**Background**
We sell and hire out cleaning equipment to contractors who wash solar roofs and solar parks. Dust and bird droppings cut the yield of the panels, and washing by hand puts people on wet, sloping glass. We need a remote-controlled robot that drives over the panels and washes them with a brush and water while its operator stands safely aside.

**Goals**
- Clean a strip 1,200 mm wide in one pass, at 15 m/min or more.
- Work for 4 hours on one charge, at 24 V and a rated draw of about 290 W.
- Spray at least 10 L/min with 3 bar at the outlets.
- Climb and turn on wet panels sloping up to 20°, and stay put when power or radio fails.
- Stop before it runs off a panel edge.
- Let the brush be raised and locked for rinsing. Brush unit and battery must come off without tools.

**Constraints**
- At most 1,300 mm wide and 350 mm high at work.
- At most 37 kg with battery, without hose; two people carry it.
- Mean pressure on the glass under the running gear at most 15 kPa.
- Neighbouring panels may lie 10 mm out of level.
- The contractors' hose is 13 mm outside, 9 mm inside and 30 m long, with a DN 7.2 quick coupling and up to 10 bar. It drags with up to 40 N and must not be run over.
- Outdoor use from -20 to 65 °C, in sun and spray; electrics protected to IP65.
- 300 robots a year. Production cost at most €3,200 each, with at most €40,000 for tooling.

## Design

**Holding on to wet, sloping glass**

1. **Loads.** My piece-by-piece estimate is 41.3 kg, above the 37 kg allowed, so I size the drives for the higher figure. A 20° slope pulls with 41.3 × 9.81 × sin 20° = 139 N; the hose makes it 179 N. Turning on the spot, with an assumed friction of 0.6, adds 0.6 × 405 N × 410 / 4 / 580 = 43 N per side.

2. **Belts instead of wheels.** Four 70 mm wide tyres, each touching over 20 mm, would press with 405 / (4 × 70 × 20) = 72 kPa. Two 70 mm belts on axles 410 mm apart give 7 kPa. Their tread blocks cover 71 % of that area, so the blocks press with 9.9 kPa. Four rollers a side press on the lower run, and a V guide keeps each belt on line.

3. **Track drives.** A 40 W, 3,000 rpm motor with a 40:1 head gives 3.8 N m at a 26-tooth wheel. At its 41.4 mm pitch radius that is 92 N a side, or 184 N against the 179 N needed. Turning uphill takes 89 + 43 = 132 N a side, within the 184 N peak. Speed is 75 rpm × 260 mm = 19.5 m/min. The flat gearmotors sit inside the box, out of the spray; each reaches 132 mm in from its wall, and the box is 454 mm wide inside. Spring-applied brakes close without power; each must be specified for 3.7 N m at the wheel.

4. **Tension and shaft.** I set 250 N on each axle, so the slack run keeps (250 - 184) / 2 = 33 N at peak drive. A jack screw pushes the idler forward in a slot that allows 5 mm either way. A frame 30 K warmer than the belt may raise the load to about 770 N. At the fillet beside the bearing that bends the 17 mm stainless shaft with 770 × 48 / 482 = 77 MPa, before the notch is counted. Acetal wheels 45 K warmer lengthen the belt's path by 260 × 0.00011 × 45 = 1.3 mm, that frame by only 0.6 mm, and cold slackens it. So a sprung tensioner and the shaft's fatigue have to be worked out.

5. **One mould for four wheels.** Drive wheels and idlers share one acetal moulding, 1,200 a year, with teeth hobbed afterwards. The tooling limit decides this: two moulds would buy nothing that boring the same blank differently doesn't. The road rollers are turned.

**1,200 mm of brush in 1,300 mm of machine**

6. **One roller in front.** A second roller behind would add at least a sleeve and a gearmotor, 1.5 + 1.8 = 3.3 kg, to a machine already too heavy. The roller is 140 mm across with its axis 55 mm above the glass, so the bristles bend by 15 mm. That leaves 5 mm of contact on a panel lying 10 mm low.

7. **Motor behind the roller.** In line with it, motor and brush alone would measure 162 + 1,200 = 1,362 mm. So the 150 W motor lies parallel, behind the head beam, and an 06B chain on 15 and 18 teeth drives the roller at 250 rpm. The 4.9 N m rated torque gives 89 N at the glass. The motor slides to tighten the chain, which runs in a closed ASA case.

8. **Roller.** A 40 × 2 mm aluminium tube bends about 0.8 mm under 100 N spread along it. The polypropylene brush sleeve grows about 1,185 × 0.0001 × 45 = 5.3 mm more than the tube at 65 °C. It is pinned at the drive end, and open slots at the other let it grow into a 6 mm gap.

9. **Hinged head.** Two 12 mm pins with wire clips carry the head, and a pull-ring plunger locks it at 100°. At work its weight rests on an M6 depth screw whose axis passes 50 mm from the pivot; one turn moves the roller, 155 mm away, by about 3 mm.

10. **Spray.** Four 145° fan nozzles stand 292 mm apart and 55 mm above the glass. Each wets 2 × 55 × tan 72.5° = 349 mm, so the fans overlap. They pass 4 × 3 = 12 L/min at 3 bar. A folded hood with a strip brush along its lower edge catches the spray in front.

**Keeping the hose off the tracks**

11. **Swinging rod.** A hose fixed to the rear wall would lie in the tracks' way in reverse. Instead it enters a swivel on the lid and runs along a rod that ends 755 mm from the swivel's axis; the farthest track corner is 608 mm away, and the rear sensors reach out to 675 mm. A friction brake keeps the rod where the hose leaves it. Square to the machine, the rod would make it 758 + 667 = 1,425 mm wide, and a rod cut to the 633 mm that are free would hang the hose on the rear sensors. So two 6 mm ears, welded to the swivel's bridge, stop the rod at 53° to either side, where it reaches 758 × sin 53° + 15 × cos 53° = 614 mm. The hose can press it on an ear with 40 × 755 / 37.5 = 805 N, which bends the ear with about 80 MPa beside its weld; fatigue there is still to be calculated.

**A dry box between the belts**

12. **Folded and welded sheet.** A moulded tub 632 mm long would take most of the tooling money. The tub is 3 mm 5052 aluminium and the side plates, which carry the axles, are 6 mm. The floor is 15 mm above the glass, and 13 mm under its drain valves. Foam under the lid, shaft seals, O-rings and glands keep water out; membranes let the box breathe. Three hinges hold the open lid with 3 × 5 = 15 N m against an estimated 9.8 N m; two would have only 0.2 N m to spare before it drops on a hand.

13. **Power and control.** A 24 V, 52 Ah pack gives 1,248 Wh / 290 W = 4.3 h. The boards stand on a deck above the track motors. The antenna stands in the lamp's plastic dome, above the metal lid. Four ultrasonic sensors look down. The front pair are 165 mm ahead of the tracks' contact, 0.5 s at full speed; the rear pair are 91 mm behind it, 0.28 s. All four stand 21 mm outside the belts; in line with the belts' inner edges, the rear pair would see a side edge late when reversing in a turn. The control holds turns to 20° a second, at which the belts' ends move sideways at 205 × 0.35 = 72 mm/s, so the 21 mm give 0.29 s. A tilt sensor on the main board tells the control which way is uphill. The main button is at the rear, out of reach from the brush, so an emergency stop stands on the front of the lid, 300 mm behind the roller's axis. It is in series with the button, cuts all drives and drops the brakes. Releasing it starts nothing; the drives wait for a new command.

14. **Cables.** The brush cable has a plug on the front beam, and three clips under the head beam leave only a short bow free at the pivot. The leads of lamp, receiver and emergency stop loop at the lid's hinges.

**Making 300 a year**
- Laser-cut and folded: tub, lid, hood, deck, tray, motor cover and light brackets, mostly 5052; stainless for the motor bracket.
- Sawn extrusion: rails, both beams, skirt holder.
- Turned: stainless shafts and axles; aluminium hubs, cups and housings; acetal rollers.
- Milled 6061: pivot lugs and head brackets.
- Moulded: track wheels, chain case and its cover.
- Bought: gearmotors, belts, chain, sprockets, bearings, seals, brush sleeve, battery, sensors, hinges, latches, nozzles and fittings.

**Assembly and service**
1. Weld and coat the box; fit membranes and valves.
2. Fit the drive cartridges, gearmotors, road rollers and tensioners.
3. Fit deck, boards, glands and harness.
4. Slide each belt on together with its two end wheels, the idler set back. Tighten until the top run gives 9 mm under 20 N, then clamp.
5. Fit rails, handles, sensors and battery, then the lid with its swivel.
6. Fit the front beam, then pin on the finished head; join plug and water tube.

For service, two latches open the lid, and a buckle and a plug free the battery. Clips, pins, plunger, plug and push-in tube free the head. None needs a tool.

**Check against the brief**
- 1,200 mm strip: met at 1,200 mm nominal, with no margin; missed in the cold, where the brush shrinks by a few millimetres. Its sleeve must get longer. Speed: met, 19.5 m/min.
- 4 h at 24 V and about 290 W: met with a new pack in mild weather, 4.3 h; to be tested in the cold. Aged below 1,160 / 1,248 = 93 %, the pack misses it: it must be larger, or be replaced by then.
- 10 L/min: the nozzles pass 12 L/min, but their 3 bar aren't shown. The 30 m hose loses an estimated 4 bar, so the supply needs about 7 plus the losses in fittings and height, yet to be added up against your 10. Tightness at 10 bar: to be tested.
- 20° slope: to be tested. Rated pull exceeds slope and hose by only 5 N (20 N at 37 kg), before the belts' own drag, so a brush that drags downhill would take peak torque all the time, which won't do for a steady load. The control therefore always turns the brush the way that pushes the robot uphill, and leaves peak torque to the turns. When the robot climbs forwards, this push also lifts the hinged head, with 89 × 0.145 = 12.9 N m at rated torque, and its weight holds it down with only about 9 N m by my estimate. So a catch that opens by hand must hold the head down; whether the bristles still wash then is to be tested. The tread needs a friction of 179 / 381 = 0.47. On steep roofs a rope goes to the handles.
- Holding without power or radio: to be tested.
- Edge stop: to be tested, straight and in turns. The robot must stand within 0.28 s of a sensor's passing the edge.
- Brush raised and locked; brush unit and battery off without tools: met.
- Width: met, 620 + 667 = 1,287 mm wherever the rod swings, as its stops keep it to 614 mm, within the hood's 620 mm. They make the hose test below harder. Height: to be tested, as it is 350 mm nominal, with no margin; the swivel must get lower by the tolerances.
- 37 kg: missed, about 41.3 kg. Without the 7 kg battery, 34 kg remain to carry. 4.3 kg must come out. Tub, side plates and stainless axles come first, but at about 3.2 + 3.0 + 1.2 = 7.4 kg they can't give all of it, so lid, deck and beams must get lighter too; how thin they may get has to be worked out.
- 15 kPa: met as a mean, 9.9 kPa; peaks under the rollers are to be tested.
- 10 mm level difference: to be tested while the machine tilts over the step.
- Hose coupling: met. Hose clear of the tracks: to be tested in tight turns, with the rod on its stops.
- -20 to 65 °C and IP65: to be tested, with belt tension in heat and cold. NMC packs usually stop at 60 °C, and the track motors add about 40 W in the closed box; cooling or another pack must be found.
- Cost and tooling: not costed; parts, labour and three moulds need quotes before release. The shared wheel mould and the folded box serve them.

Still open:
- The chain's peak pull of 266 N acts 39 mm from the motor face, 10.3 N m. The shaft is rated for 630 N at 12 mm, 7.6 N m. Rated pull gives 6.9 N m; the supplier must confirm the peak, or the current limit must come down from 7.3 to 5.3 N m at the brush.

Trade-off I accept:
- The lid opens fully only with the head down.

The model that follows doesn't have the lighter parts, the head's catch, the longer sleeve or the lower swivel. Its release waits for them, because without them it misses your brief.

design.py (build123d, millimetres) builds the pieces and their assembly, and ends with product, the parts list, where each made piece names the folder of its shop programs. Its other words: bodies: what moves as one, the first standing still; joins: how the copies of a body hold; joints: a tree, each at 0 in the pose drawn; after: joints that move first; flexible: thin and springy; stops: copies that meet at the end of a range; couples: gears, screws, belts and cables; rolls: how it runs on the floor; cables: drawn only; order: each copy with the way it comes from, and how far; show: about six seconds of the product at work; set: formed after fitting; along: threaded on before the wire is fixed; yearly: how many are made in a year; spec: the ratings, loads, sizes and flows of such a product; drives: what moves each axis; tools: tool points with their payload. Part 1 of 4:

FILE: design.py
"""Tracked solar-panel washing robot with a 1200 mm roller brush. It drives toward -y; its left side is +x."""

from collections import defaultdict
from functools import cache
from math import asin, atan2, cos, degrees, hypot, radians, sin, sqrt, tan

from build123d import *
from build123d.topology import SkipClean


SIDES = (1, -1)
CLEAR = {3: 3.4, 4: 4.5, 5: 5.5, 6: 6.6, 8: 9}  # clearance holes by screw size
PITCH = {3: 0.5, 4: 0.7, 5: 0.8, 6: 1, 8: 1.25}
CLINCH_HOLE = 5.4  # for M4 self-clinching nuts
STANDOFF_HOLE = 4.2  # for M3 self-clinching standoffs
G14, G18 = (13.16, 1.337), (9.73, 0.907)  # pipe threads G1/4 and G1/8: diameter, pitch
LEAD_IN = 0.5
EDGE_BREAK = 0.3  # on the cut edges of pieces that are too large for the tumbler
SLIP = 0.02  # comes off a shaft that slides into a bearing or hub
JOURNAL_PRESS, SEAT_PRESS = 0.01, 0.02  # k5 seat of a bearing's inner ring, N7 seat of its outer ring
GRIP = 0.09  # by which a seat or peg in plastic, a seal or a push-in fitting's collet is tight
KEYED_D, SHAFT_D = 12, 17  # the shafts of the brush's sprockets, and of the drive wheels
KEYS = {KEYED_D: (4, 2.5, 7.8), SHAFT_D: (5, 3, 10.8)}  # DIN 6885 by shaft: width, depth of the seat, reach of the keyway from the axis
B6901, B6002, B6003, B6904 = (12, 24, 6), (15, 32, 9), (17, 35, 10), (20, 37, 9)  # bore, outside, width
BALL_D, BALL_PLAY, RING_CORNER = 4.8, 0.1, 0.3
FLOAT = 0.5  # axial room of a bearing ring that is not located
CORD, RING_GROOVE_W, RING_GROOVE_DEPTH = 1.5, 2, 1.15  # O-rings, and their grooves in flat faces
BRACKET_T, BRACKET_R = 3, 4  # sheet and inside radius of the light brackets

# 20 x 40 extrusion with 6 mm slots
BAR_W, BAR_H, SLOT_PITCH = 20, 40, 20
SLOT_W, SLOT_LIP, SLOT_INSIDE, SLOT_DEPTH, SLOT_FLOOR, PORT_D = 6.2, 1.8, 11, 6.1, 5.6, 4.2
SLOTS = (-SLOT_PITCH / 2, SLOT_PITCH / 2)
PORT_THREAD = 13
ENTRY_D, ENTRY_DEPTH, FRONT_ENTRY_X, HEAD_ENTRY_X = 10.8, 2, 85, 354  # holes through the lips of the beams' slots, where screw heads enter

# Box
BOX_X, BOX_L, BOX_TOP = 233, 632, 177
BOX_FLOOR, BOX_CHIN, BOX_THROAT, FLOOR_FROM = 15, 75, (66, 60), 80  # both ends are cut away, so that the belts meet a 50 mm step first
SIDE_T, TUB_T, TUB_R = 6, 3, 4
IN_X = BOX_X - SIDE_T
RIM_W = 15
VENT_L, VENT_W, VENT_PITCH, VENT_Z = 90, 16, 118, 100
VENT_XS, MEMBRANE_LAP, MEMBRANE_T = (-VENT_PITCH, 0, VENT_PITCH), 7, 1  # membranes behind the slots
BUTTON_D, BUTTON_Z = 19, 155
GASKET_T, GASKET_END = 6, 17
DRAIN_YS, DRAIN_D, DRAIN_PCD = (110, 522), 4, 13  # an umbrella valve at each end of the floor lets condensate out
BRUSH_GLAND, REAR_GLAND = (25, 103), (560, 152)  # y and z in the side plates
FRONT_GLAND_X, FRONT_GLAND_Z = 190, 112  # in the front wall, under the beam
RAIL_Z, RAIL_FROM, RAIL_TO = 145, -13, 490
RAIL_X = BOX_X + BAR_W / 2
RAIL_SCREWS = [(30, RAIL_Z + SLOTS[1]), (255, RAIL_Z + SLOTS[0]), (400, RAIL_Z + SLOTS[1])]
LANYARD_AT = (215, RAIL_Z + SLOTS[0])
BEAM_L, BEAM_FACE = 730, RAIL_FROM - BAR_W
HANDLE_Y, HANDLE_HOLES, HANDLE_L, HANDLE_H, HANDLE_W, HANDLE_FOOT = 276, 132, 162, 57, 24, 7
SENSOR_X, SENSOR_Y, SENSOR_W, SENSOR_REACH, SENSOR_DROP = 346, 612, 34, 35, 25
SENSOR_OFF, SENSOR_HOLES, SENSOR_H = 21, (22, 14), 42
REAR_SENSOR_OFF = SENSOR_X - BOX_X  # the rear sensors, too, stand outside the belts
FRONT_BRACKET_T, TAB_L, TAB_GAP = 2, 18, 1
PLUG_X, PLUG_L, PLUG_D = 222, 60, 16

# Tracks: T10 timing belt, 1080 long
TRACK_X, AXLE_Z, IDLER_Y, WHEELBASE = 290, 50, 111, 410
DRIVE_Y = IDLER_Y + WHEELBASE
BELT_W, BELT_PITCH, TOOTH_H, TOOTH_ROOT, TOOTH_TIP = 70, 10, 2.5, 5.3, 3.5
GUIDE_W, GUIDE_H, GUIDE_FLANK, GUIDE_PLAY = 13, 8, 20, 0.5  # the belt's K13 V guide runs in a groove of every wheel and roller
TREAD_GAP, TREAD_DEPTH, TREAD_ROWS = 2, 2, 5
WHEEL_TEETH, WHEEL_R, WHEEL_W, WHEEL_ROOT = 26, 40.5, 74, 37.5
WHEEL_OD, GAP_MOUTH, GAP_FLOOR = 80.9, 5.9, 4.1  # a T10 pulley, parallel over its whole width
TOOTH_STOCK, BLANK_D, BLANK_LAND = 0.6, 88.8, 2  # its teeth are moulded with stock, to the hob's full height; they are hobbed, then turned down
WHEEL_RIM, WHEEL_WEB, SPOKES, SPOKE_T, DRAFT = 35, 2.4, 10, 2.6, 0.6
POCKET_R, CHANNEL_R = SPOKE_T / 2, 2  # fillets where spokes, hub, web and rim meet, and the round over the guide's channel
WHEEL_HUB, WHEEL_BORE, CHANNEL_WALL = 33.6, 26, 3  # drive wheels and idlers come from one mould
HUB_L, HUB_FLANGE_D, HUB_FLANGE_T, END_WASHER = 70, 34, 2, (5.5, 32, 3)
KNURL_D, CUP_L, CUP_LIP = 28, 8, 21  # knurled hubs and bearing cups, which cannot turn in warm acetal
WHEEL_PLAY = 0.3  # along its axle, for the acetal to grow in the sun
ROLLER_D, ROLLER_BORE = 45, 24
ROLLER_Z = AXLE_Z - WHEEL_R + TOOTH_H + ROLLER_D / 2
ROLLER_YS = [IDLER_Y + WHEELBASE / 2 + d for d in (-109, -47, 47, 109)]
STAND_OFF = TRACK_X - HUB_L / 2 - BOX_X  # from the side plate to a wheel's hub
AXLE_END = STAND_OFF + HUB_L + WHEEL_PLAY
SPIGOT_D, SPIGOT_L, SPIGOT_GROOVE, SPIGOT_RING = 12, 5, 9.6, 9  # an O-ring seals each road axle in its hole
TENSION_TRAVEL = (-5, 5)  # the idler goes forward to tighten the belt, and back to take it off
AXLE_THREAD, END_THREAD = 17, 11
SLIDER_FRONT, SLIDER_BACK, SLIDER_H, BLOCK_T, ANCHOR_L, ANCHOR_HOLES = 22, 27, 45, 15, 44, 28
SLIDER_RING = 36  # this O-ring lies round the idler's slot wherever the slider stands
ANCHOR_GAP, TENSION_SCREW_L = 31, 60  # a jack screw, threaded to its head, pushes the slider
ANCHOR_Y = IDLER_Y + SLIDER_BACK + ANCHOR_GAP + BLOCK_T / 2
HOUSING_D, HOUSING_FLANGE, HOUSING_BOSS, HOUSING_L, HOUSING_BORE, HOUSING_PCD = 70, 6, 40, 19, 30, 52
HOUSING_SPIGOT, HOUSING_SPIGOT_L = 40, 5.5  # it passes the side plate and centres the gearhead
HOUSING_RING = 60  # this O-ring lies outside the screws
SEAL, SHAFT_FILLET = (22, 32, 7), 1
GEARHEAD_W, GEARHEAD_T, GEARHEAD_PILOT, GEARHEAD_THREAD, MOTOR_OFFSET, SLEEVE_L, SLEEVE_D = 60, 46, (35, 5), 15, 56, 54, 25
LONG_KEY, SHORT_KEY = 32, 16
DRIVE_KEYS = (-30, STAND_OFF + HUB_L / 2)

# Battery and electrics
BATTERY_W, BATTERY_L, BATTERY_H, BATTERY_Y = 260, 170, 135, 295
TRAY_T, TRAY_H, TRAY_GAP, PAD_T = 2, 36, 3, 3
STRAP_W, STRAP_T, STRAP_SLOT_Z = 25, 1.5, 24
TRAY_X, TRAY_Y = BATTERY_W / 2 + TRAY_GAP + TRAY_T, BATTERY_L / 2 + TRAY_T + 1.5
DECK_T, DECK_Z, DECK_FROM, DECK_TO = 2, 118, 425, 606
DECK_X, DECK_FLANGE, DECK_SCREW_YS = IN_X - 2.5, 20, (452, 582)
BEARER_Y, BEARER_L, BEARER_H, BEARER_T, BEARER_THREAD = 517, 154, 30, 12, 11  # a bar on each side plate carries the deck
BEARER_SCREWS = [(487, 110), (DRIVE_Y - 26, 92), (DRIVE_Y + 26, 92)]
BOARD_T, BOARD_Y, BOARD_Z, BOARD_L = 1.6, 500, DECK_Z - DECK_T + 10, 100
MAIN_W, DRIVER_W, BOARD_INSET = 150, 80, 5
MAIN_X, DRIVER_XS = -47, {"right": -170, "brush": 78, "left": 170}
MAIN_PLUGS = {"battery": (-52, -42), "right": (-22, -42), "brush": (13, -42), "left": (48, -42),
              "right control": (-53, 43), "brush control": (22, 43), "left control": (48, 43),
              "receiver": (-30, 43), "button": (-14, 43), "lamp": (1, 43), "stop": (-42, 43),
              "left front": (68, 27), "left rear": (68, 11), "right front": (-68, 11), "right rear": (-68, 27),
              "left brake": (68, -4), "right brake": (-68, -4)}
DRIVER_PLUGS = {"supply": (-20, -42), "phases": (12, -42), "halls": (-16, 43), "control": (16, 43)}
HEADER_H, PLUG_HEIGHTS = 6, {"battery": 14, "phases": 10}
RECEIVER_Y, ANTENNA_D, ANTENNA_H = 590, 6, 34  # the receiver hangs under the lid; its antenna stands above the metal, in the lamp's dome

# Lid
LID_T, LID_R, LID_TOP, LID_EDGE, LID_X, LID_LIP = 2, 2, 215, 181, 225, 9
LID_LIP_X = BOX_X - (SIDE_T - LID_T) / 2  # on the middle of the gasket
LID_RETURN = 14  # the lid's ends are bent inward and lie flat on the gasket
LID_RIB_X, LID_RIB_H, LID_RIB_T, LANYARD_Y = 62, 20, 4, 200
HINGE_X, HINGE_Y, HINGE_Z, HINGE_W, HINGE_LEAF, HINGE_T = 135, -5.5, 180, 40, 23, 5
HINGE_HOLES, HINGE_REACH, LID_OPEN = 24, 15, 95
HINGE_XS = [s * HINGE_X + d * HINGE_HOLES / 2 for s in (*SIDES, 0) for d in SIDES]  # the third hinge is in the middle
LATCH_X, LATCH_Z, LATCH_OFF, LATCH_HOLES, LATCH_SCREW_Z, LATCH_OPEN = 167, 134, 7, 27, 156, 60
KEEPER_Z, KEEPER_HOLES, KEEPER_SCREW_Z = 189, 16, 199
LATCH_XS = [s * LATCH_X + d * LATCH_HOLES / 2 for s in SIDES for d in SIDES]
KEEPER_XS = [s * LATCH_X + d * KEEPER_HOLES / 2 for s in SIDES for d in SIDES]
LAMP_Y, LAMP_D, LAMP_BASE, LAMP_H = 529, 48, 13, 38
LAMP_STEM, LAMP_RING = 14, 36
HALT_AT, HALT_D, HALT_STEM, HALT_DEPTH = (-105, 70), 16, 14, 24  # the emergency stop, on the front of the lid

# Hose swivel; heights count from the top of its bridge
SWIVEL_Y, SWIVEL_ANGLE = 57, 12
BRIDGE_X, BRIDGE_FOOT, BRIDGE_L, BRIDGE_H, BRIDGE_T, BRIDGE_SHIFT = 39, 59, 70, 53, 5, -5
BRIDGE_HOLES = [(s * 52, BRIDGE_SHIFT + d * 25) for s in SIDES for d in SIDES]
BACKING_T = 6
SPINDLE_THREAD, SPINDLE_TAIL, SPINDLE_NOSE, SPINDLE_TOP, WATERWAY = 20, 16, 14, 64, 8.2
SPINDLE_HEX, SPINDLE_HEX_L = 8, 8  # a hexagon socket in the waterway, behind the outlet's thread
SWIVEL_BEARINGS, CLIP_T, CLIP_GROOVE = (7, 39), 1.2, 19
ORING_ZS, ORING_GROOVE, ORING_W = (55.5, 60.5), 11.6, 2
OUTLET_THREAD, OUTLET_DROP = 11, 31
HUB_D, HUB_FROM, HUB_TO, HUB_BORE, HUB_RELIEF = 50, 0.6, 54, 22, 32
DRAG_RING, PRESSURE_RING, BRAKE_BORE = (30, 45, 1.5), (30, 46.5, 2), 47  # a friction brake under the hub keeps the rod where it is left
TAB_W, TAB_PLAY = 6, 0.3  # the pressure ring's tab stands in a notch of the hub, under the rod
WAVE_SPRING, WAVES, WAVE_FITTED, WAVE_FREE = (38.5, 46.5, 1.65), 4, 3.3, 5  # three nested turns of 0.55, which press with 700 N
CAP_D, CAP_FLANGE, CAP_FLANGE_T, CAP_TOP, CAP_PCD, CAP_PILOT, CAP_BORE_TO, PORT_Z = 34, 50, 3, 82, 43, 3, 78, 71
ROD_D, ROD_WALL, ROD_Z, ROD_REACH, ROD_FROM = 30, 2, 26, 755, 25.3
ROD_SLOT_AT, ROD_SLOT_L, ROD_SLOT_W, ROD_SCREW_AT = 415, 70, 20, 58
ROD_SPIGOT_FROM, ROD_SPIGOT_L, ROD_SPIGOT_FLOOR, ROD_SPIGOT_BORE = 21, 55, 11, 14
ROD_BORE = ROD_D - 2 * ROD_WALL
ROD_SWING, ROD_STOP_W, ROD_STOP_T, ROD_STOP_FROM = 53, 45, 6, 14  # ears on the bridge end the rod's swing to either side, within the hood's width
ROD_STOP_Y = (BRIDGE_X * cos(radians(ROD_SWING)) - ROD_D / 2) / sin(radians(ROD_SWING))  # the edge that the rod meets, from the swivel's axis
HOSE_D, FERRULE_D, COUPLING_L, HOSE_END_L = 13, 16, 36, 62  # the hose's plug passes the rod's bush and slot

# Brush head; u runs from the roller's axis toward the motor, v square to it and upward
PIVOT_Y, PIVOT_Z, PIVOT_U, PIVOT_V, HEAD_TILT, HEAD_UP = -103, 145, 154, 15, 30, 100
PIN_D, PIN_HEAD, PIN_HEAD_T, PIN_L, PIN_HOLE_AT, PIN_HOLE = 12, 20, 4, 40, 32.8, 2.5
PIN_CENTRE, RING_D, RING_WIRE = (5, 4), 25, 1.5  # the hole in a pin's end; the pull rings
FOOT_W, FOOT_T, FOOT_HOLES, ROOT_R = 60, 6, 44, 2
LUG_X, LUG_T, BUSH_D, BUSH_L, BUSH_FLANGE = 284, 14, 14, 12, 1
BLADE_T, BLADE_R, LUG_R, LUG_NOSE = 12, 18, BAR_H / 2, 8
HEAD_PLAY, BLADE_LEAD = 1, 2  # the head has play on each side, and its blades are chamfered to find the lugs
BLADE_X = LUG_X + LUG_T / 2 + BUSH_FLANGE + HEAD_PLAY + BLADE_T / 2
LOCK_R, LOCK_ANGLE, LOCK_D, LOCK_THREAD = 19, 220, 8, (12, 1.5)  # a ring-pull plunger in the right blade locks the raised head
LOCK_IN, LOCK_OUT, LOCK_HOLE_DEPTH = 7, 1.5, 12
REBATE_DEPTH, REBATE_SPARE = 4, 15  # the plunger's way round the lug, and the degrees that it leaves for setting the brush deeper
BEAM_U, HEAD_X, PLATE_T, PLATE_R, PLATE_BORE, PLATE_SINK = 98, 606, 12, 26, 26, 5.5
BEAM_FRONT, BEAM_BACK = BEAM_U - BAR_W / 2, BEAM_U + BAR_W / 2
GUSSET_U, GUSSET_X = 77.5, 586
BRUSH_D, BRUSH_L, CORE_D, BRUSH_ROWS = 140, 1200, 50, 80
TUBE_D, TUBE_WALL, STUB_PLUG, STUB_BORE, STUB_SCREW = 40, 2, 50, 28, 15
HEAD_HOLE, TUFT_GAP, SLEEVE_GROWTH = 9, 12, 7  # the sleeve is pinned at the drive end; slots at the idle end let it grow and shrink
BOND_LINE, STUB_END_PLAY = 0.075, 1  # the stubs are bonded into the tube; the idle one slides in its bearing
CHAIN_PITCH, CHAIN_LINKS, CHAIN_ROLLER, ROLLER_TEETH, MOTOR_TEETH = 9.525, 48, 6.35, 18, 15  # 06B-1
MOTOR_U, MOTOR_FACE, MOTOR_D, MOTOR_L, MOTOR_PCD, MOTOR_PILOT = 149.9, 593, 56, 162, 45, 28
SPROCKET_X, SPROCKET_T, SPROCKET_L, SET_SCREW_AT = 629, 5.3, 22, 15
MOTOR_FOOT_XS, MOTOR_PLATE_T, MOTOR_TRAVEL = (553, 573), 5, (-1, 4)  # the motor slides to set the chain, and takes up 1.7 % of wear
COVER_T, COVER_FROM, COVER_TO, COVER_V, COVER_U, COVER_SCREWS = 1.5, 422, 596, 30, 184, (432, 587)
BRUSH_CABLE_D, P_CLIP_XS, P_CLIP_W, P_CLIP_WALL, P_CLIP_TAB, P_CLIP_REACH = 8, (175, 270, 365), 12, 2.3, 1.6, 13  # under the head beam
CASE_X, CASE_R, CASE_WALL, CASE_SEAM, CASE_H = 620, 36, 2.5, 17, 45
CASE_DRAFT, CASE_BREAK, CASE_LIP, INSERT_HOLE = 1, 0.5, 2.5, (5, 8)
CASE_POSTS, CASE_SCREWS = (40, MOTOR_U - 40), [(62, -12), (62, 12)]
FELT_BORE, FELT_D, FELT_T = 11.5, 32, 7  # a greased felt ring behind the motor's sprocket shuts the case's slot
DEPTH_X, DEPTH_HOLES, NOSE_U, NOSE_V, NOSE_T, NOSE_L, NOSE_DROP, DEPTH_V = 52, 58, 125, 4, 6, 36, 45, -35
STOP_W, STOP_FROM, STOP_TO, STOP_HOLES, STOP_EYE_D, STOP_EYE_V = 110, -45, 24, 76, 3, 19
HOOD_L, HOOD_T, HOOD_EDGE = 1240, 1.5, (8, 88)  # the rear edge, from the roller's axis
HOOD_FACETS = [(53, 186), (71, 239), (27, 180), (46, 252)]  # length and heading of top, slope, ledge and lip
STRAP_X, CARRIER_W, CARRIER_T, CARRIER_LAP, TIE_FROM, TIE_W = 235, 46, 4, 35, 31, 25
SKIRT_XS, SKIRT_SCREW, SKIRT_H = (-600, -200, 200, 600), 10, 32.5
NOZZLE_X, NOZZLE_PITCH, SPRAY_H, SPRAY_D, SPRAY_WALL = 146, 292, 32, 10, 1.25
FITTING_D, FITTING_ARM, FITTING_STOP, FEED_LEAN = 16, 23, 7, 40
BULKHEAD_L, BULKHEAD_NUT_H, NOZZLE_THREAD = 15, 3.5, 9.5  # a nut holds each fitting in the hood
STRIP_BACK, STRIP_PLAY = (4, 4.7), 0.4  # the strip brush's steel back, and its room in the holder
PINCH_L, PINCH_H, PINCH_DEPTH = 8, 4, 0.45  # the dents by which the holder's ends grip it


# ---------------------------------------------------------------- sketch helpers
def polar(length, angle, start=(0, 0)):
    return start[0] + length * cos(radians(angle)), start[1] + length * sin(radians(angle))


def outline(points, on=Plane.XY):
    """A face inside the points (x, y), or (x, y, radius) for a rounded corner."""
    if sum(a[0] * b[1] - b[0] * a[1] for a, b in zip(points, [*points[1:], points[0]])) < 0:
        points = points[::-1]
    corners = []
    for before, point, after in zip([points[-1], *points], points, [*points[1:], points[0]]):
        here = Vector(*point[:2])
        back, on_to = (Vector(*before[:2]) - here).normalized(), (Vector(*after[:2]) - here).normalized()
        if len(point) == 2:
            corners.append([here])
            continue
        half, r = radians(back.get_angle(on_to)) / 2, point[2]
        corners.append([here + back * (r / tan(half)), here + (back + on_to).normalized() * (r / sin(half) - r), here + on_to * (r / tan(half))])
    edges = []
    for corner, following in zip(corners, [*corners[1:], corners[0]]):
        if len(corner) == 3:
            edges.append(Edge.make_three_point_arc(*corner))
        if (corner[-1] - following[0]).length > 1e-6:
            edges.append(Edge.make_line(corner[-1], following[0]))
    return on * Face(Wire(edges))


def rectangle(x0, x1, y0, y1, r=0):
    return [(x, y, r) if r else (x, y) for x, y in ((x0, y0), (x1, y0), (x1, y1), (x0, y1))]


def folded(path, thickness, radius, on):
    """The section of a bent sheet. The path is one of its faces; the metal lies to the left of it."""
    heads = [degrees(atan2(b[1] - a[1], b[0] - a[0])) for a, b in zip(path, path[1:])]
    near, far = [path[0]], [polar(thickness, heads[0] + 90, path[0])]
    for point, before, after in zip(path[1:], heads, heads[1:]):
        turn = (after - before + 180) % 360 - 180
        near.append((*point, radius + thickness * (turn > 0)))
        far.append((*polar(thickness / cos(radians(turn / 2)), before + turn / 2 + 90, point), radius + thickness * (turn < 0)))
    return outline([*near, path[-1], polar(thickness, heads[-1] + 90, path[-1]), *far[::-1]], on)


def stepped(start, *steps, edge=LEAD_IN):
    """The contour (diameter, z) of a shaft from z = start through steps (diameter, to z), with its outer corners chamfered."""
    points, z = [], start
    for k, (d, to) in enumerate(steps):
        before, after = steps[k - 1][0] if k else 0, steps[k + 1][0] if k + 1 < len(steps) else 0
        points += [(d - 2 * edge, z), (d, z + edge)] if d > before + 2 * edge else [(d, z)]
        points += [(d, to - edge), (d - 2 * edge, to)] if d > after + 2 * edge else [(d, to)]
        z = to
    return points


def bored(start, *steps, edge=LEAD_IN):
    """The same for a bore, with a lead-in at each mouth."""
    points, z = [], start
    for d, to in steps:
        points += [(d, z), (d, to)]
        z = to
    return [(points[0][0] + 2 * edge, start), (points[0][0], start + edge), *points[1:-1], (points[-1][0], z - edge), (points[-1][0] + 2 * edge, z)]


def half_section(outside, inside=None):
    """The face that is revolved about Z, between two contours (diameter, z), or (diameter, z, radius) for a rounded corner."""
    inside = inside or [(0, outside[0][1]), (0, outside[-1][1])]
    return outline([(d / 2, *rest) for d, *rest in [*outside, *inside[::-1]]], Plane.XZ)


def nose_arc(base, centre, r):
    """Start and sweep of the arc of a circle that lies between the tangents from the two ends of a base."""
    (x0, y0), (x1, y1) = base
    first = degrees(atan2(centre[1] - y0, centre[0] - x0) - asin(r / hypot(centre[0] - x0, centre[1] - y0))) - 90
    last = degrees(atan2(centre[1] - y1, centre[0] - x1) + asin(r / hypot(centre[0] - x1, centre[1] - y1))) + 90
    return first, (last - first) % 360


def arc_corners(centre, r, first, sweep):
    """Two rounded corners that lead an outline along an arc."""
    return [(*polar(r / cos(radians(sweep / 4)), first + sweep * k / 4, centre), r) for k in (1, 3)]


def nosed(base, centre, r):
    return arc_corners(centre, r, *nose_arc(base, centre, r))


def peg(d, spots, along, length, mode=Mode.ADD):
    """Cylinders from each spot along a direction."""
    with Locations(*[Plane(spot, z_dir=along).location for spot in spots]):
        Cylinder(d / 2, length, align=(Align.CENTER, Align.CENTER, Align.MIN), mode=mode)


def holes(d, spots, along, depth):
    peg(d, spots, along, depth, Mode.SUBTRACT)


def drill_depth(size, depth):
    return depth + 2.5 * PITCH[size]


def blind_threads(size, spots, along, depth):
    holes(size, spots, along, depth)
    holes(round(size - PITCH[size], 1), spots, along, drill_depth(size, depth))


def hexagon(across_flats, on):
    return outline([polar(across_flats / sqrt(3), 60 * k) for k in range(6)], on)


def slot(a, b, width, on):
    r, head = width / 2, degrees(atan2(b[1] - a[1], b[0] - a[0]))
    return outline([(*polar(r * sqrt(2), head + turn, end), r) for end, turn in ((b, -45), (b, 45), (a, 135), (a, 225))], on)


def key_outline(shaft, middle, length):
    """The floor of the seat for a round-ended key, on the +X side of a shaft along Z."""
    width, depth, _ = KEYS[shaft]
    reach = (length - width) / 2
    return slot((0, middle - reach), (0, middle + reach), width, Plane.YZ.offset(shaft / 2 - depth))


def keyseat(shaft, middle, length):
    extrude(key_outline(shaft, middle, length), KEYS[shaft][0], mode=Mode.SUBTRACT)


def keyway(shaft, start, length):
    width, _, reach = KEYS[shaft]
    extrude(outline(rectangle(0, reach, -width / 2, width / 2), Plane.XY.offset(start)), length, mode=Mode.SUBTRACT)


def ring_groove_sizes(bore):
    """Inside and outside diameter of the groove for an O-ring in a flat face."""
    return bore + CORD - RING_GROOVE_W, bore + CORD + RING_GROOVE_W


def ring_groove(bore, z):
    """In a face that looks toward -Z."""
    inside, outside = ring_groove_sizes(bore)
    revolve(outline(rectangle(inside / 2, outside / 2, z, z + RING_GROOVE_DEPTH), Plane.XZ), Axis.Z, mode=Mode.SUBTRACT)


def break_edges(sheet, thickness):
    """Breaks the outline and the slots of a sheet on both its faces, as the deburring brush leaves them."""
    def crosses(edge):
        return edge.geom_type == GeomType.LINE and abs(edge.length - thickness) < 1e-4

    cuts = [face.edges() for face in sheet.faces() if any(map(crosses, face.edges())) and not any(edge.is_closed for edge in face.edges())]
    chamfer([edge for cut in cuts for edge in cut if not crosses(edge)], EDGE_BREAK)


def on_head(u, v):
    """A place of the head as y and z from the roller's axis."""
    return polar(v, HEAD_TILT + 90, polar(u, HEAD_TILT))


def across(x):
    return Plane.YZ.offset(x)


def facing(y):
    """The X-Z plane at y; what is drawn on it is extruded toward -y."""
    return Plane.XZ.offset(-y)


def level(z):
    return Plane.XY.offset(z)


X, Y, Z, BACK_X, BACK_Y, DOWN = (1, 0, 0), (0, 1, 0), (0, 0, 1), (-1, 0, 0), (0, -1, 0), (0, 0, -1)
BRUSH_Y, BRUSH_Z = PIVOT_Y - on_head(PIVOT_U, PIVOT_V)[0], PIVOT_Z - on_head(PIVOT_U, PIVOT_V)[1]
HOUSING_HOLES = [polar(HOUSING_PCD / 2, 45 + 90 * k) for k in range(4)]
MOTOR_HOLES = [polar(MOTOR_PCD / 2, 45 + 90 * k) for k in range(4)]
CAP_HOLES = [polar(CAP_PCD / 2, 30 + 120 * k) for k in range(3)]
FOOT_SPOTS = [(s * FOOT_HOLES / 2, v) for s in SIDES for v in SLOTS]
SENSOR_SPOTS = [(s * SENSOR_HOLES[0] / 2, d * SENSOR_HOLES[1] / 2) for s in SIDES for d in SIDES]


def board_holes(width):
    return [(s * (width / 2 - BOARD_INSET), d * (BOARD_L / 2 - BOARD_INSET)) for s in SIDES for d in SIDES]


STANDOFFS = [(x + a, BOARD_Y + b) for x, width in [(MAIN_X, MAIN_W), *[(x, DRIVER_W) for x in DRIVER_XS.values()]] for a, b in board_holes(width)]

# ---------------------------------------------------------------- box
TUB_HALF = [(0, BOX_TOP), (0, BOX_CHIN), BOX_THROAT, (FLOOR_FROM, BOX_FLOOR)]
TUB_PATH = TUB_HALF + [(BOX_L - y, z) for y, z in TUB_HALF[::-1]]
TUB_CLINCHES = [((x, TUB_T, HINGE_Z - HINGE_REACH), BACK_Y) for x in HINGE_XS] + [((x, BOX_L - TUB_T, LATCH_SCREW_Z), Y) for x in LATCH_XS]


def folded_tub():
    with BuildPart() as tub:
        extrude(folded(TUB_PATH, TUB_T, TUB_R, across(-IN_X)), 2 * IN_X)
        for x in VENT_XS:
            reach = (VENT_L - VENT_W) / 2
            extrude(slot((x - reach, VENT_Z), (x + reach, VENT_Z), VENT_W, facing(BOX_L)), TUB_T, mode=Mode.SUBTRACT)
        holes(BUTTON_D + 0.3, [(0, BOX_L, BUTTON_Z)], BACK_Y, TUB_T)
        holes(12.3, [(s * FRONT_GLAND_X, 0, FRONT_GLAND_Z) for s in SIDES], Y, TUB_T)
        for spot, way in TUB_CLINCHES:
            holes(CLINCH_HOLE, [spot], way, TUB_T)
        for y in DRAIN_YS:
            holes(DRAIN_D, [(0, y, BOX_FLOOR), *[(*polar(DRAIN_PCD / 2, 90 * k, (0, y)), BOX_FLOOR) for k in range(4)]], Z, TUB_T)
    return tub.part


def make_tub():
    with BuildPart() as tub:
        add(folded_tub())
        break_edges(tub, TUB_T)
    return tub.part


ANCHOR_SPOTS = [(ANCHOR_Y, AXLE_Z + s * ANCHOR_HOLES / 2) for s in SIDES]
REAR_SENSOR_SPOTS = [(SENSOR_Y, RAIL_Z + v) for v in SLOTS]
SIDE_THREADS = [(5, PITCH[5], ANCHOR_SPOTS + REAR_SENSOR_SPOTS + [LANYARD_AT]), (12, 1.5, [REAR_GLAND]), (16, 1.5, [BRUSH_GLAND])]
SIDE_CLEARANCES = [(DRIVE_Y + a, AXLE_Z + b) for a, b in HOUSING_HOLES] + RAIL_SCREWS + BEARER_SCREWS


def cut_side_plate():
    """Drawn flat: X is the robot's y, Y its z."""
    corners = [(y, z, TUB_R if z == BOX_THROAT[1] else TUB_R + TUB_T) for y, z in TUB_PATH[1:-1]]
    with BuildPart() as plate:
        extrude(outline([TUB_PATH[0], *corners, TUB_PATH[-1]]), SIDE_T)
        holes(HOUSING_SPIGOT + 0.4, [(DRIVE_Y, AXLE_Z)], Z, SIDE_T)
        holes(CLEAR[5], SIDE_CLEARANCES, Z, SIDE_T)
        with Locations(*[(y, ROLLER_Z) for y in ROLLER_YS]):
            add(revolve(half_section(bored(0, (SPIGOT_D, SIDE_T))), Axis.Z, mode=Mode.PRIVATE), mode=Mode.SUBTRACT)
        ends = [(IDLER_Y + travel, AXLE_Z) for travel in TENSION_TRAVEL]
        extrude(slot(*ends, SPIGOT_D + 0.2, Plane.XY), SIDE_T, mode=Mode.SUBTRACT)
        for size, _, spots in SIDE_THREADS:
            holes(size, spots, Z, SIDE_T)
    return plate.part


def make_side_plate():
    with BuildPart() as plate:
        add(cut_side_plate())
        break_edges(plate, SIDE_T)
    return plate.part


def make_rim_strip():
    with BuildPart() as strip:
        Box(2 * IN_X, RIM_W, TUB_T)
    return strip.part


GASKET_OUTSIDE, GASKET_INSIDE = rectangle(-BOX_X, BOX_X, 0, BOX_L, 1), rectangle(-IN_X, IN_X, GASKET_END, BOX_L - GASKET_END, 3)


def make_gasket():
    with BuildPart() as gasket:
        extrude(outline(GASKET_OUTSIDE), GASKET_T)
        extrude(outline(GASKET_INSIDE), GASKET_T, mode=Mode.SUBTRACT)
    return gasket.part


def make_battery_tray():
    side, end = TRAY_Y - 3 * TRAY_T, TRAY_X - 3 * TRAY_T
    with BuildPart() as tray:
        extrude(folded([(-TRAY_X, TRAY_H), (-TRAY_X, 0), (TRAY_X, 0), (TRAY_X, TRAY_H)], TRAY_T, TRAY_T, facing(side)), 2 * side)
        extrude(folded([(-TRAY_Y, TRAY_H), (-TRAY_Y, 0), (TRAY_Y, 0), (TRAY_Y, TRAY_H)], TRAY_T, TRAY_T, across(-end)), 2 * end)
        extrude(slot((-STRAP_W / 2, STRAP_SLOT_Z), (STRAP_W / 2, STRAP_SLOT_Z), 4, Plane.YZ), TRAY_X, both=True, mode=Mode.SUBTRACT)
    return tray.part


def make_battery_pad():
    with BuildPart() as pad:
        extrude(outline(rectangle(-BATTERY_W / 2 + 5, BATTERY_W / 2 - 5, -BATTERY_L / 2 + 5, BATTERY_L / 2 - 5, 5)), PAD_T)
    return pad.part


BEARER_X, BEARER_Z = IN_X - BEARER_T / 2, DECK_Z - DECK_T - BEARER_H / 2
BEARER_SIDE_SPOTS = [(y - BEARER_Y, z - BEARER_Z, -BEARER_T / 2) for y, z in BEARER_SCREWS]
BEARER_TOP_SPOTS = [(y - BEARER_Y, BEARER_H / 2, 0) for y in DECK_SCREW_YS]


def make_deck_bearer():
    """X is the robot's y, Y its z."""
    with BuildPart() as bearer:
        Box(BEARER_L, BEARER_H, BEARER_T)
        holes(5, BEARER_SIDE_SPOTS, Z, BEARER_T)
        blind_threads(4, BEARER_TOP_SPOTS, BACK_Y, BEARER_THREAD)
    return bearer.part


def make_deck():
    """The shelf for the boards, over the track motors. Its screws stand in open slots, which take up the width of the welded box."""
    low, edge = DECK_Z - DECK_T, DECK_Z - DECK_FLANGE
    with BuildPart() as deck:
        extrude(folded([(DECK_TO, edge), (DECK_TO, DECK_Z), (DECK_FROM, DECK_Z), (DECK_FROM, edge)], DECK_T, DECK_T, across(-DECK_X)), 2 * DECK_X)
        extrude([slot((s * (BEARER_X - 1), y), (s * IN_X, y), CLEAR[4], level(low)) for s in SIDES for y in DECK_SCREW_YS], DECK_T, mode=Mode.SUBTRACT)
        holes(STANDOFF_HOLE, [(x, y, low) for x, y in STANDOFFS], Z, DECK_T)
    return deck.part


def bare_board(width):
    with BuildPart() as board:
        extrude(outline(rectangle(-width / 2, width / 2, -BOARD_L / 2, BOARD_L / 2)), BOARD_T)
        holes(3.2, board_holes(width), Z, BOARD_T)
    return board.part


def make_main_board():
    return bare_board(MAIN_W)


def make_track_driver():
    return bare_board(DRIVER_W)


def make_brush_driver():
    return bare_board(DRIVER_W)


# ---------------------------------------------------------------- slotted beams
def bar_outline():
    """The outside of the extrusion with its six slots, and the void between its two screw ports."""
    knee = SLOT_DEPTH - (SLOT_INSIDE - SLOT_FLOOR) / 2
    half = [(SLOT_W / 2, 0), (SLOT_W / 2, SLOT_LIP), (SLOT_INSIDE / 2, SLOT_LIP), (SLOT_INSIDE / 2, knee), (SLOT_FLOOR / 2, SLOT_DEPTH)]
    groove = [(-a, b) for a, b in half] + half[::-1]
    w, h = BAR_W / 2, BAR_H / 2
    side = [(a, -h + b) for a, b in groove] + [(w, -h, 1.5)] + [(w - b, v + a) for v in SLOTS for a, b in groove] + [(w, h, 1.5)]
    waist = SLOT_PITCH / 2 - SLOT_INSIDE / 2 - SLOT_LIP
    quarter = [(w - SLOT_LIP, waist), (SLOT_FLOOR / 2 + SLOT_DEPTH - waist, waist), (SLOT_FLOOR / 2, SLOT_DEPTH)]
    void = quarter + [(-a, b) for a, b in quarter[::-1]]
    return side + [(-p[0], -p[1], *p[2:]) for p in side], void + [(-a, -b) for a, b in void]


def slotted_bar(length):
    """Along X, 20 across Y and 40 across Z."""
    outside, void = bar_outline()
    extrude(outline(outside, across(-length / 2)), length)
    extrude(outline(void, across(-length / 2)), length, mode=Mode.SUBTRACT)
    holes(PORT_D, [(-length / 2, 0, v) for v in SLOTS], X, length)


def make_side_rail():
    length = RAIL_TO - RAIL_FROM
    with BuildPart() as rail:
        slotted_bar(length)
        holes(5, [(-length / 2, 0, v) for v in SLOTS], X, PORT_THREAD)
    return rail.part


BEAM_SCREWS = [(s * RAIL_X, -BAR_W / 2, v) for s in SIDES for v in SLOTS]
BEAM_SINK = 9
FRONT_ENTRIES = [(s * FRONT_ENTRY_X, -BAR_W / 2, v) for s in SIDES for v in SLOTS]
HEAD_ENTRIES = [(s * HEAD_ENTRY_X, BAR_W / 2, v) for s in SIDES for v in SLOTS]


def make_front_beam():
    with BuildPart() as beam:
        slotted_bar(BEAM_L)
        holes(CLEAR[5], BEAM_SCREWS, Y, BAR_W)
        holes(BEAM_SINK, BEAM_SCREWS, Y, SLOT_DEPTH)
        holes(ENTRY_D, FRONT_ENTRIES, Y, ENTRY_DEPTH)
    return beam.part


def make_head_beam():
    with BuildPart() as beam:
        slotted_bar(2 * HEAD_X)
        for s in SIDES:
            holes(5, [(s * HEAD_X, 0, v) for v in SLOTS], (-s, 0, 0), PORT_THREAD)
        holes(ENTRY_D, HEAD_ENTRIES, BACK_Y, ENTRY_DEPTH)
    return beam.part


def sensor_bracket(top, thickness, radius, off=SENSOR_OFF):
    """Its back lies on z = 0 and runs up Y to the points in top; the sensor hangs under the shelf."""
    with BuildPart() as bracket:
        extrude(folded([(-SENSOR_DROP, off + SENSOR_REACH - SENSOR_OFF), (-SENSOR_DROP, 0), *top], thickness, radius, across(-SENSOR_W / 2)), SENSOR_W)
        fillet(bracket.edges().filter_by(Axis.Y).group_by(Axis.Z)[-1], 3)
        holes(CLEAR[5], [(0, v, 0) for v in SLOTS], Z, thickness)
        holes(CLEAR[3], [(x, -SENSOR_DROP, off + z) for x, z in SENSOR_SPOTS], Y, thickness)
    return bracket.part


def make_sensor_bracket():
    return sensor_bracket([(BAR_H / 2, 0)], BRACKET_T, BRACKET_R, REAR_SENSOR_OFF)


def make_front_sensor_bracket():
    """A tab reaches over the beam, where it is screwed down on a washer."""
    tab = BAR_H / 2 + TAB_GAP
    with BuildPart() as bracket:
        add(sensor_bracket([(tab, 0), (tab, -TAB_L)], FRONT_BRACKET_T, FRONT_BRACKET_T))
        holes(CLEAR[5], [(0, tab, -BAR_W / 2)], Y, FRONT_BRACKET_T)
    return bracket.part


# ---------------------------------------------------------------- tracks
def moulded_teeth():
    flank = [(WHEEL_ROOT + TOOTH_STOCK, (GAP_FLOOR - TOOTH_STOCK) / 2), (WHEEL_OD / 2 + TOOTH_STOCK, (GAP_MOUTH - TOOTH_STOCK) / 2),
             (BLANK_D / 2, (BLANK_D * sin(radians(180 / WHEEL_TEETH)) - BLANK_LAND) / 2)]
    gap = [(r, -half) for r, half in flank[::-1]] + flank
    return [polar(r, 360 / WHEEL_TEETH * k + degrees(asin(half / r))) for k in range(WHEEL_TEETH) for r, half in gap]


def guide_half(depth, play=0):
    """Half the width of the guide or, with play, of its groove, so far from the belt's back."""
    return GUIDE_W / 2 + play - depth * tan(radians(GUIDE_FLANK))


def guide_section(base, play=0, beyond=1.5):
    """Points (r, z) of the guide or its groove, where the belt's back lies at radius base."""
    half = [(base - depth, guide_half(depth, play)) for depth in (GUIDE_H + play, -beyond)]
    return half + [(r, -z) for r, z in half[::-1]]


def groove_section(base):
    return guide_section(base, GUIDE_PLAY, BLANK_D / 2 - WHEEL_R + 1)


def guide_groove(base):
    revolve(outline(groove_section(base), Plane.XZ), Axis.Z, mode=Mode.SUBTRACT)


WHEEL_RUN = WHEEL_W / 2 * tan(radians(DRAFT))  # of a wall, from the wheel's middle to its face
CHANNEL_FLOOR = WHEEL_R - GUIDE_H - GUIDE_PLAY - CHANNEL_WALL
RIM_FOOT, CHANNEL_KNEE = [(r, guide_half(WHEEL_R - r, GUIDE_PLAY) + CHANNEL_WALL) for r in (WHEEL_RIM, CHANNEL_FLOOR)]


def wheel_pocket():
    """The room between two spokes, with a fillet in every corner."""
    hub, top = WHEEL_HUB / 2, WHEEL_W / 2
    ring = [(hub, WHEEL_WEB / 2), (hub - WHEEL_RUN, top), (WHEEL_RIM + WHEEL_RUN, top), RIM_FOOT, (*CHANNEL_KNEE, CHANNEL_R), (CHANNEL_FLOOR - 0.2, WHEEL_WEB / 2)]
    spoke = [(-SPOKE_T / 2, 0), (SPOKE_T / 2, 0), (SPOKE_T / 2 - WHEEL_RUN, top), (WHEEL_RUN - SPOKE_T / 2, top)]
    with BuildPart() as pocket:
        revolve(outline(ring, Plane.XZ), Axis.Z, 360 / SPOKES)
        extrude([Rot(0, 0, turn) * outline(spoke, Plane.YZ) for turn in (0, 360 / SPOKES)], WHEEL_R, mode=Mode.SUBTRACT)
        mouth, smooth = pocket.faces().sort_by(Axis.Z)[-1].edges(), pocket.faces().filter_by(GeomType.TORUS)[0].edges().filter_by(GeomType.CIRCLE)
        fillet([edge for edge in pocket.edges() if edge not in mouth and edge not in smooth], POCKET_R)
    return pocket.part


@cache
def moulded_wheel():
    """A T10 wheel as it leaves the mould: draft from its middle to both faces, and a groove that two slides form."""
    pocket, rim_run = wheel_pocket(), WHEEL_RUN * (HUB_L / 2 - RIM_FOOT[1]) / (WHEEL_W / 2 - RIM_FOOT[1])
    with BuildPart() as wheel:
        extrude(outline(moulded_teeth()), WHEEL_W / 2, taper=DRAFT)
        with PolarLocations(0, SPOKES):
            add(pocket, mode=Mode.SUBTRACT)
        revolve(half_section([(2 * (WHEEL_RIM + rim_run), HUB_L / 2), (2 * (WHEEL_RIM + WHEEL_RUN), WHEEL_W / 2)]), Axis.Z, mode=Mode.SUBTRACT)
        revolve(half_section([(WHEEL_BORE, 0), (WHEEL_BORE + 2 * WHEEL_RUN, HUB_L / 2)]), Axis.Z, mode=Mode.SUBTRACT)
        guide_groove(WHEEL_R)
        mirror(about=Plane.XY)
    return wheel.part


@cache
def hobbed_wheel():
    mouth = sqrt(WHEEL_OD ** 2 - GAP_MOUTH ** 2) / 2
    half = [(WHEEL_ROOT, GAP_FLOOR / 2), (mouth, GAP_MOUTH / 2), (BLANK_D / 2, GAP_MOUTH / 2)]
    gap = outline(half + [(x, -y) for x, y in half[::-1]], level(-WHEEL_W / 2))
    with BuildPart() as wheel:
        add(moulded_wheel())
        Cylinder(WHEEL_OD / 2, WHEEL_W + 2, rotation=(0, 0, 180 / WHEEL_TEETH), mode=Mode.INTERSECT)
        extrude([Rot(0, 0, 360 / WHEEL_TEETH * k) * gap for k in range(WHEEL_TEETH)], WHEEL_W, mode=Mode.SUBTRACT)
    return wheel.part


WHEEL_SEAT, WHEEL_SEAT_Z = KNURL_D - GRIP, HUB_L / 2 - CUP_L
DRIVE_WHEEL_INSIDE = bored(-HUB_L / 2, (WHEEL_SEAT, HUB_L / 2))
DRIVE_HUB_FROM, DRIVE_HUB_TO = -HUB_L / 2 - HUB_FLANGE_T, HUB_L / 2 + WHEEL_PLAY
DRIVE_HUB_OUTSIDE = stepped(DRIVE_HUB_FROM, (HUB_FLANGE_D, -HUB_L / 2), (KNURL_D, DRIVE_HUB_TO))
DRIVE_HUB_INSIDE = bored(DRIVE_HUB_FROM, (SHAFT_D, DRIVE_HUB_TO), edge=SHAFT_FILLET)


def make_drive_wheel():
    with BuildPart() as wheel:
        add(hobbed_wheel())
        revolve(half_section(DRIVE_WHEEL_INSIDE), Axis.Z, mode=Mode.SUBTRACT)
    return wheel.part


def make_drive_hub():
    """The metal that takes the key. It is knurled along its length; the wheel is shut in between its flange and the shaft's end washer."""
    with BuildPart() as hub:
        revolve(half_section(DRIVE_HUB_OUTSIDE, DRIVE_HUB_INSIDE), Axis.Z)
        keyway(SHAFT_D, DRIVE_HUB_FROM, DRIVE_HUB_TO - DRIVE_HUB_FROM)
    return hub.part


# In idlers and road rollers each bearing, in its cup, is shut in between a shoulder of the bore and the axle's collar or washer.
IDLER_SEAT_CONTOUR = [(WHEEL_SEAT, WHEEL_SEAT_Z), *DRIVE_WHEEL_INSIDE[-2:]]
CUP_FLOOR = CUP_L - B6901[2]
CUP_PRESS = 0.015  # middle of N7 on the thin 6901
CUP_OUTSIDE = stepped(0, (KNURL_D, CUP_L), edge=RING_CORNER)
CUP_INSIDE = [(CUP_LIP, 0), *bored(0, (CUP_LIP, CUP_FLOOR), (B6901[1] - CUP_PRESS, CUP_L), edge=RING_CORNER)[2:]]


def make_bearing_cup():
    """It keeps its grip on the outer ring when hot, and its straight knurl keys it into the acetal."""
    with BuildPart() as cup:
        revolve(half_section(CUP_OUTSIDE, CUP_INSIDE), Axis.Z)
    return cup.part


def make_idler_wheel():
    with BuildPart() as wheel:
        add(hobbed_wheel())
        for s in SIDES:
            revolve(half_section([(d, s * z) for d, z in IDLER_SEAT_CONTOUR]), Axis.Z, mode=Mode.SUBTRACT)
    return wheel.part


ROLLER_OUTSIDE = stepped(-WHEEL_W / 2, (ROLLER_D, WHEEL_W / 2), edge=1.5)
ROLLER_INSIDE = bored(-WHEEL_W / 2, (WHEEL_SEAT, -WHEEL_SEAT_Z), (ROLLER_BORE, WHEEL_SEAT_Z), (WHEEL_SEAT, WHEEL_W / 2))
ROLLER_BASE = ROLLER_D / 2 + TOOTH_H


def make_road_roller():
    with BuildPart() as roller:
        revolve(half_section(ROLLER_OUTSIDE, ROLLER_INSIDE), Axis.Z)
        guide_groove(ROLLER_BASE)
    return roller.part


# Axles and shafts: z = 0 is the side plate's outer face.
JOURNAL = [(16.5, STAND_OFF), (B6901[0] - SLIP, AXLE_END)]
ROAD_AXLE = stepped(-SPIGOT_L, (SPIGOT_D - 0.05, 0), (19, STAND_OFF - 5), *JOURNAL)
IDLER_AXLE = stepped(-SPIGOT_L, (SPIGOT_D - 0.05, 0), (27, STAND_OFF - 5), *JOURNAL)
SPIGOT_GROOVE_ZS = [(s * RING_GROOVE_W - SPIGOT_L) / 2 for s in SIDES]
COLLAR_FROM, COLLAR_TO = B6003[2], STAND_OFF - HUB_FLANGE_T
SHAFT_FROM, SHAFT_TO = -SLEEVE_L + 0.5, AXLE_END - 0.5
# The collar that the seal runs on is the shaft's only step; it has a fillet on either side.
SLIDE_D, JOURNAL_D = SHAFT_D - SLIP, SHAFT_D + JOURNAL_PRESS
DRIVE_SHAFT = [(SLIDE_D - 2 * LEAD_IN, SHAFT_FROM), (SLIDE_D, SHAFT_FROM + LEAD_IN), (SLIDE_D, 0), (JOURNAL_D, LEAD_IN), (JOURNAL_D, COLLAR_FROM, RING_CORNER),
               *stepped(COLLAR_FROM, (SEAL[0], COLLAR_TO)), (SLIDE_D, COLLAR_TO, SHAFT_FILLET), (SLIDE_D, SHAFT_TO - LEAD_IN), (SLIDE_D - 2 * LEAD_IN, SHAFT_TO)]


def make_road_axle():
    with BuildPart() as axle:
        revolve(half_section(ROAD_AXLE), Axis.Z)
        revolve(outline(rectangle(SPIGOT_GROOVE / 2, SPIGOT_D, *SPIGOT_GROOVE_ZS), Plane.XZ), Axis.Z, mode=Mode.SUBTRACT)
        blind_threads(6, [(0, 0, -SPIGOT_L)], Z, AXLE_THREAD)
        blind_threads(5, [(0, 0, AXLE_END)], DOWN, END_THREAD)
    return axle.part


def make_idler_axle():
    with BuildPart() as axle:
        revolve(half_section(IDLER_AXLE), Axis.Z)
        blind_threads(8, [(0, 0, -SPIGOT_L)], Z, AXLE_THREAD)
        blind_threads(5, [(0, 0, AXLE_END)], DOWN, END_THREAD)
    return axle.part


def make_drive_shaft():
    with BuildPart() as shaft:
        revolve(half_section(DRIVE_SHAFT), Axis.Z)
        blind_threads(5, [(0, 0, SHAFT_FROM)], Z, END_THREAD)
        blind_threads(5, [(0, 0, SHAFT_TO)], DOWN, END_THREAD)
        for middle in DRIVE_KEYS:
            keyseat(SHAFT_D, middle, LONG_KEY)
    return shaft.part

# The gearhead alone locates the drive shaft: the bearing's outer ring floats in the bore that also takes the gearhead's pilot.
HOUSING_SEAT_TO = B6003[2] + FLOAT
HOUSING_OUTSIDE = stepped(-HOUSING_SPIGOT_L, (HOUSING_SPIGOT, 0), (HOUSING_D, HOUSING_FLANGE), (HOUSING_BOSS, HOUSING_L))
HOUSING_INSIDE = bored(-HOUSING_SPIGOT_L, (B6003[1] + SLIP, HOUSING_SEAT_TO), (HOUSING_BORE, HOUSING_L - SEAL[2]), (SEAL[1], HOUSING_L))


def make_bearing_housing():
    with BuildPart() as housing:
        revolve(half_section(HOUSING_OUTSIDE, HOUSING_INSIDE), Axis.Z)
        ring_groove(HOUSING_RING, 0)
        holes(CLEAR[5], HOUSING_HOLES, Z, HOUSING_FLANGE)
    return housing.part


# With the axle's screw snug (3 N m), which keeps the axle square, the jack screw pushes the slider until the belt's top run gives 9 mm under 20 N.
# Then the axle's screw clamps the slider, and a nut locks the jack screw.
def make_tension_slider():
    with BuildPart() as slider:
        extrude(outline(rectangle(-SLIDER_FRONT, SLIDER_BACK, -SLIDER_H / 2, SLIDER_H / 2)), BLOCK_T / 2, both=True)
        ring_groove(SLIDER_RING, -BLOCK_T / 2)
        holes(CLEAR[8], [(0, 0, -BLOCK_T / 2)], Z, BLOCK_T)
    return slider.part


def make_tension_anchor():
    with BuildPart() as anchor:
        Box(ANCHOR_L, BLOCK_T, BLOCK_T)
        holes(CLEAR[5], [(s * ANCHOR_HOLES / 2, 0, -BLOCK_T / 2) for s in SIDES], Z, BLOCK_T)
        holes(6, [(0, -BLOCK_T / 2, 0)], Y, BLOCK_T)
    return anchor.part


# ---------------------------------------------------------------- lid and swivel
LID_HALF = [(LID_LIP_X, LID_EDGE), (LID_LIP_X, LID_EDGE + LID_LIP), (LID_X, LID_TOP)]
LID_PATH = LID_HALF + [(-x, z) for x, z in LID_HALF[::-1]]
FRONT_CLINCHES = [((x, LID_T, HINGE_Z + HINGE_REACH), BACK_Y) for x in HINGE_XS]
BACK_CLINCHES = [((x, BOX_L - LID_T, KEEPER_SCREW_Z), Y) for x in KEEPER_XS]
LID_L = BOX_L - 2 * LID_T


def folded_lid():
    """Top and sides; the two ends are welded in all round."""
    with BuildPart() as lid:
        extrude(folded(LID_PATH, LID_T, LID_R, facing(BOX_L)), BOX_L)
        holes(CLEAR[5], [(x, SWIVEL_Y + y, LID_TOP) for x, y in BRIDGE_HOLES], DOWN, LID_T)
        holes(16.3, [(0, LAMP_Y, LID_TOP), (*HALT_AT, LID_TOP)], DOWN, LID_T)
    return lid.part


def make_lid():
    with BuildPart() as lid:
        add(folded_lid())
        break_edges(lid, LID_T)
    return lid.part


def lid_end(clinches):
    """X is the robot's x, Y its z; the outer face lies on z = 0."""
    outside = outline([(LID_LIP_X, 0), *[(*p, LID_R + LID_T) for p in LID_PATH[1:-1]], (-LID_LIP_X, 0)])
    with BuildPart() as end:
        extrude(folded([(LID_EDGE, LID_RETURN), (LID_EDGE, 0), (LID_TOP, 0)], LID_T, LID_R, across(-BOX_X)), 2 * BOX_X)
        extrude(Face(outside.outer_wire().offset_2d(-LID_T)), LID_RETURN, Z, mode=Mode.INTERSECT)
        holes(CLINCH_HOLE, [(x, z) for (x, _, z), _ in clinches], Z, LID_T)
    return end.part


def make_lid_front():
    return lid_end(FRONT_CLINCHES)


def make_lid_back():
    return lid_end(BACK_CLINCHES)


def make_lid_rib():
    """Two of them carry the hose's pull and the lanyards' to the lid's ends."""
    with BuildPart() as rib:
        Box(LID_L, LID_RIB_H, LID_RIB_T)
        holes(CLEAR[5], [(LANYARD_Y - BOX_L / 2, 0, -LID_RIB_T / 2)], Z, LID_RIB_T)
    return rib.part


def make_backing_plate():
    x = LID_RIB_X - LID_RIB_T / 2
    with BuildPart() as plate:
        extrude(outline(rectangle(-x, x, BRIDGE_SHIFT - BRIDGE_L / 2, BRIDGE_SHIFT + BRIDGE_L / 2, 2)), BACKING_T)
        holes(5, BRIDGE_HOLES, Z, BACKING_T)
    return plate.part


def make_swivel_bridge():
    x, z = BRIDGE_X - BRIDGE_T, BRIDGE_H - BRIDGE_T
    with BuildPart() as bridge:
        extrude(folded([(-BRIDGE_FOOT, 0), (-x, 0), (-x, z), (x, z), (x, 0), (BRIDGE_FOOT, 0)], BRIDGE_T, 1.5 * BRIDGE_T, facing(BRIDGE_SHIFT + BRIDGE_L / 2)), BRIDGE_L)
        holes(CLEAR[5], BRIDGE_HOLES, Z, BRIDGE_T)
        holes(SPINDLE_THREAD + 0.3, [(0, 0, z)], Z, BRIDGE_T)
    return bridge.part


def make_rod_stop():
    """X is the robot's y from the swivel's axis, Y the height over the lid."""
    front, top = ROD_STOP_Y - ROD_STOP_W, BRIDGE_H + ROD_Z + 6
    with BuildPart() as ear:
        extrude(outline([(front, ROD_STOP_FROM), (ROD_STOP_Y, ROD_STOP_FROM), (ROD_STOP_Y, top, 3), (front, top, 12)]), ROD_STOP_T)
    return ear.part


CLIP_Z = SWIVEL_BEARINGS[1] + B6904[2]
SPINDLE = stepped(-SPINDLE_TAIL, (SPINDLE_THREAD, 0), (29, 2), (23.5, SWIVEL_BEARINGS[0]), (B6904[0] - SLIP, CLIP_Z + 2.7), (SPINDLE_NOSE - 0.1, SPINDLE_TOP))
SPINDLE_GROOVES = [(SPINDLE_THREAD - 2.2, -BRIDGE_T, 3 - BRIDGE_T), (CLIP_GROOVE, CLIP_Z, CLIP_Z + CLIP_T + 0.1),
                   *[(ORING_GROOVE, z - ORING_W / 2, z + ORING_W / 2) for z in ORING_ZS]]
OUTLET_DRILL, OUTLET_DRILL_DEPTH = 11.8, OUTLET_THREAD + 3
SPINDLE_HEX_FROM = OUTLET_DRILL_DEPTH - SPINDLE_TAIL


def make_swivel_spindle():
    """Its foot takes a G1/4 fitting."""
    with BuildPart() as spindle:
        revolve(half_section(SPINDLE), Axis.Z)
        for d, low, high in SPINDLE_GROOVES:
            revolve(outline(rectangle(d / 2, SPINDLE_THREAD / 2 + 1, low, high), Plane.XZ), Axis.Z, mode=Mode.SUBTRACT)
        for d, depth in ((WATERWAY, SPINDLE_TAIL + SPINDLE_TOP), (OUTLET_DRILL, OUTLET_DRILL_DEPTH), (G14[0], OUTLET_THREAD)):
            holes(d, [(0, 0, -SPINDLE_TAIL)], Z, depth)
        extrude(hexagon(SPINDLE_HEX, level(SPINDLE_HEX_FROM)), SPINDLE_HEX_L, mode=Mode.SUBTRACT)
    return spindle.part


HUB_SHOULDERS = (SWIVEL_BEARINGS[0] + B6904[2], SWIVEL_BEARINGS[1])
HUB_OUTSIDE = stepped(HUB_FROM, (HUB_D, HUB_TO))
WAVE_Z = DRAG_RING[2] + PRESSURE_RING[2]
BRAKE_TOP, NOTCH_TOP = WAVE_Z + WAVE_FITTED, WAVE_Z + 0.5
HUB_INSIDE = [(BRAKE_BORE, HUB_FROM), (BRAKE_BORE, BRAKE_TOP),
              *bored(BRAKE_TOP, (B6904[1] - SEAT_PRESS, HUB_SHOULDERS[0]), (HUB_RELIEF, HUB_SHOULDERS[0] + 1), (HUB_BORE, HUB_SHOULDERS[1] - 1),
                     (HUB_RELIEF, HUB_SHOULDERS[1]), (B6904[1] - SEAT_PRESS, HUB_TO))]
CAP_THREAD = 7
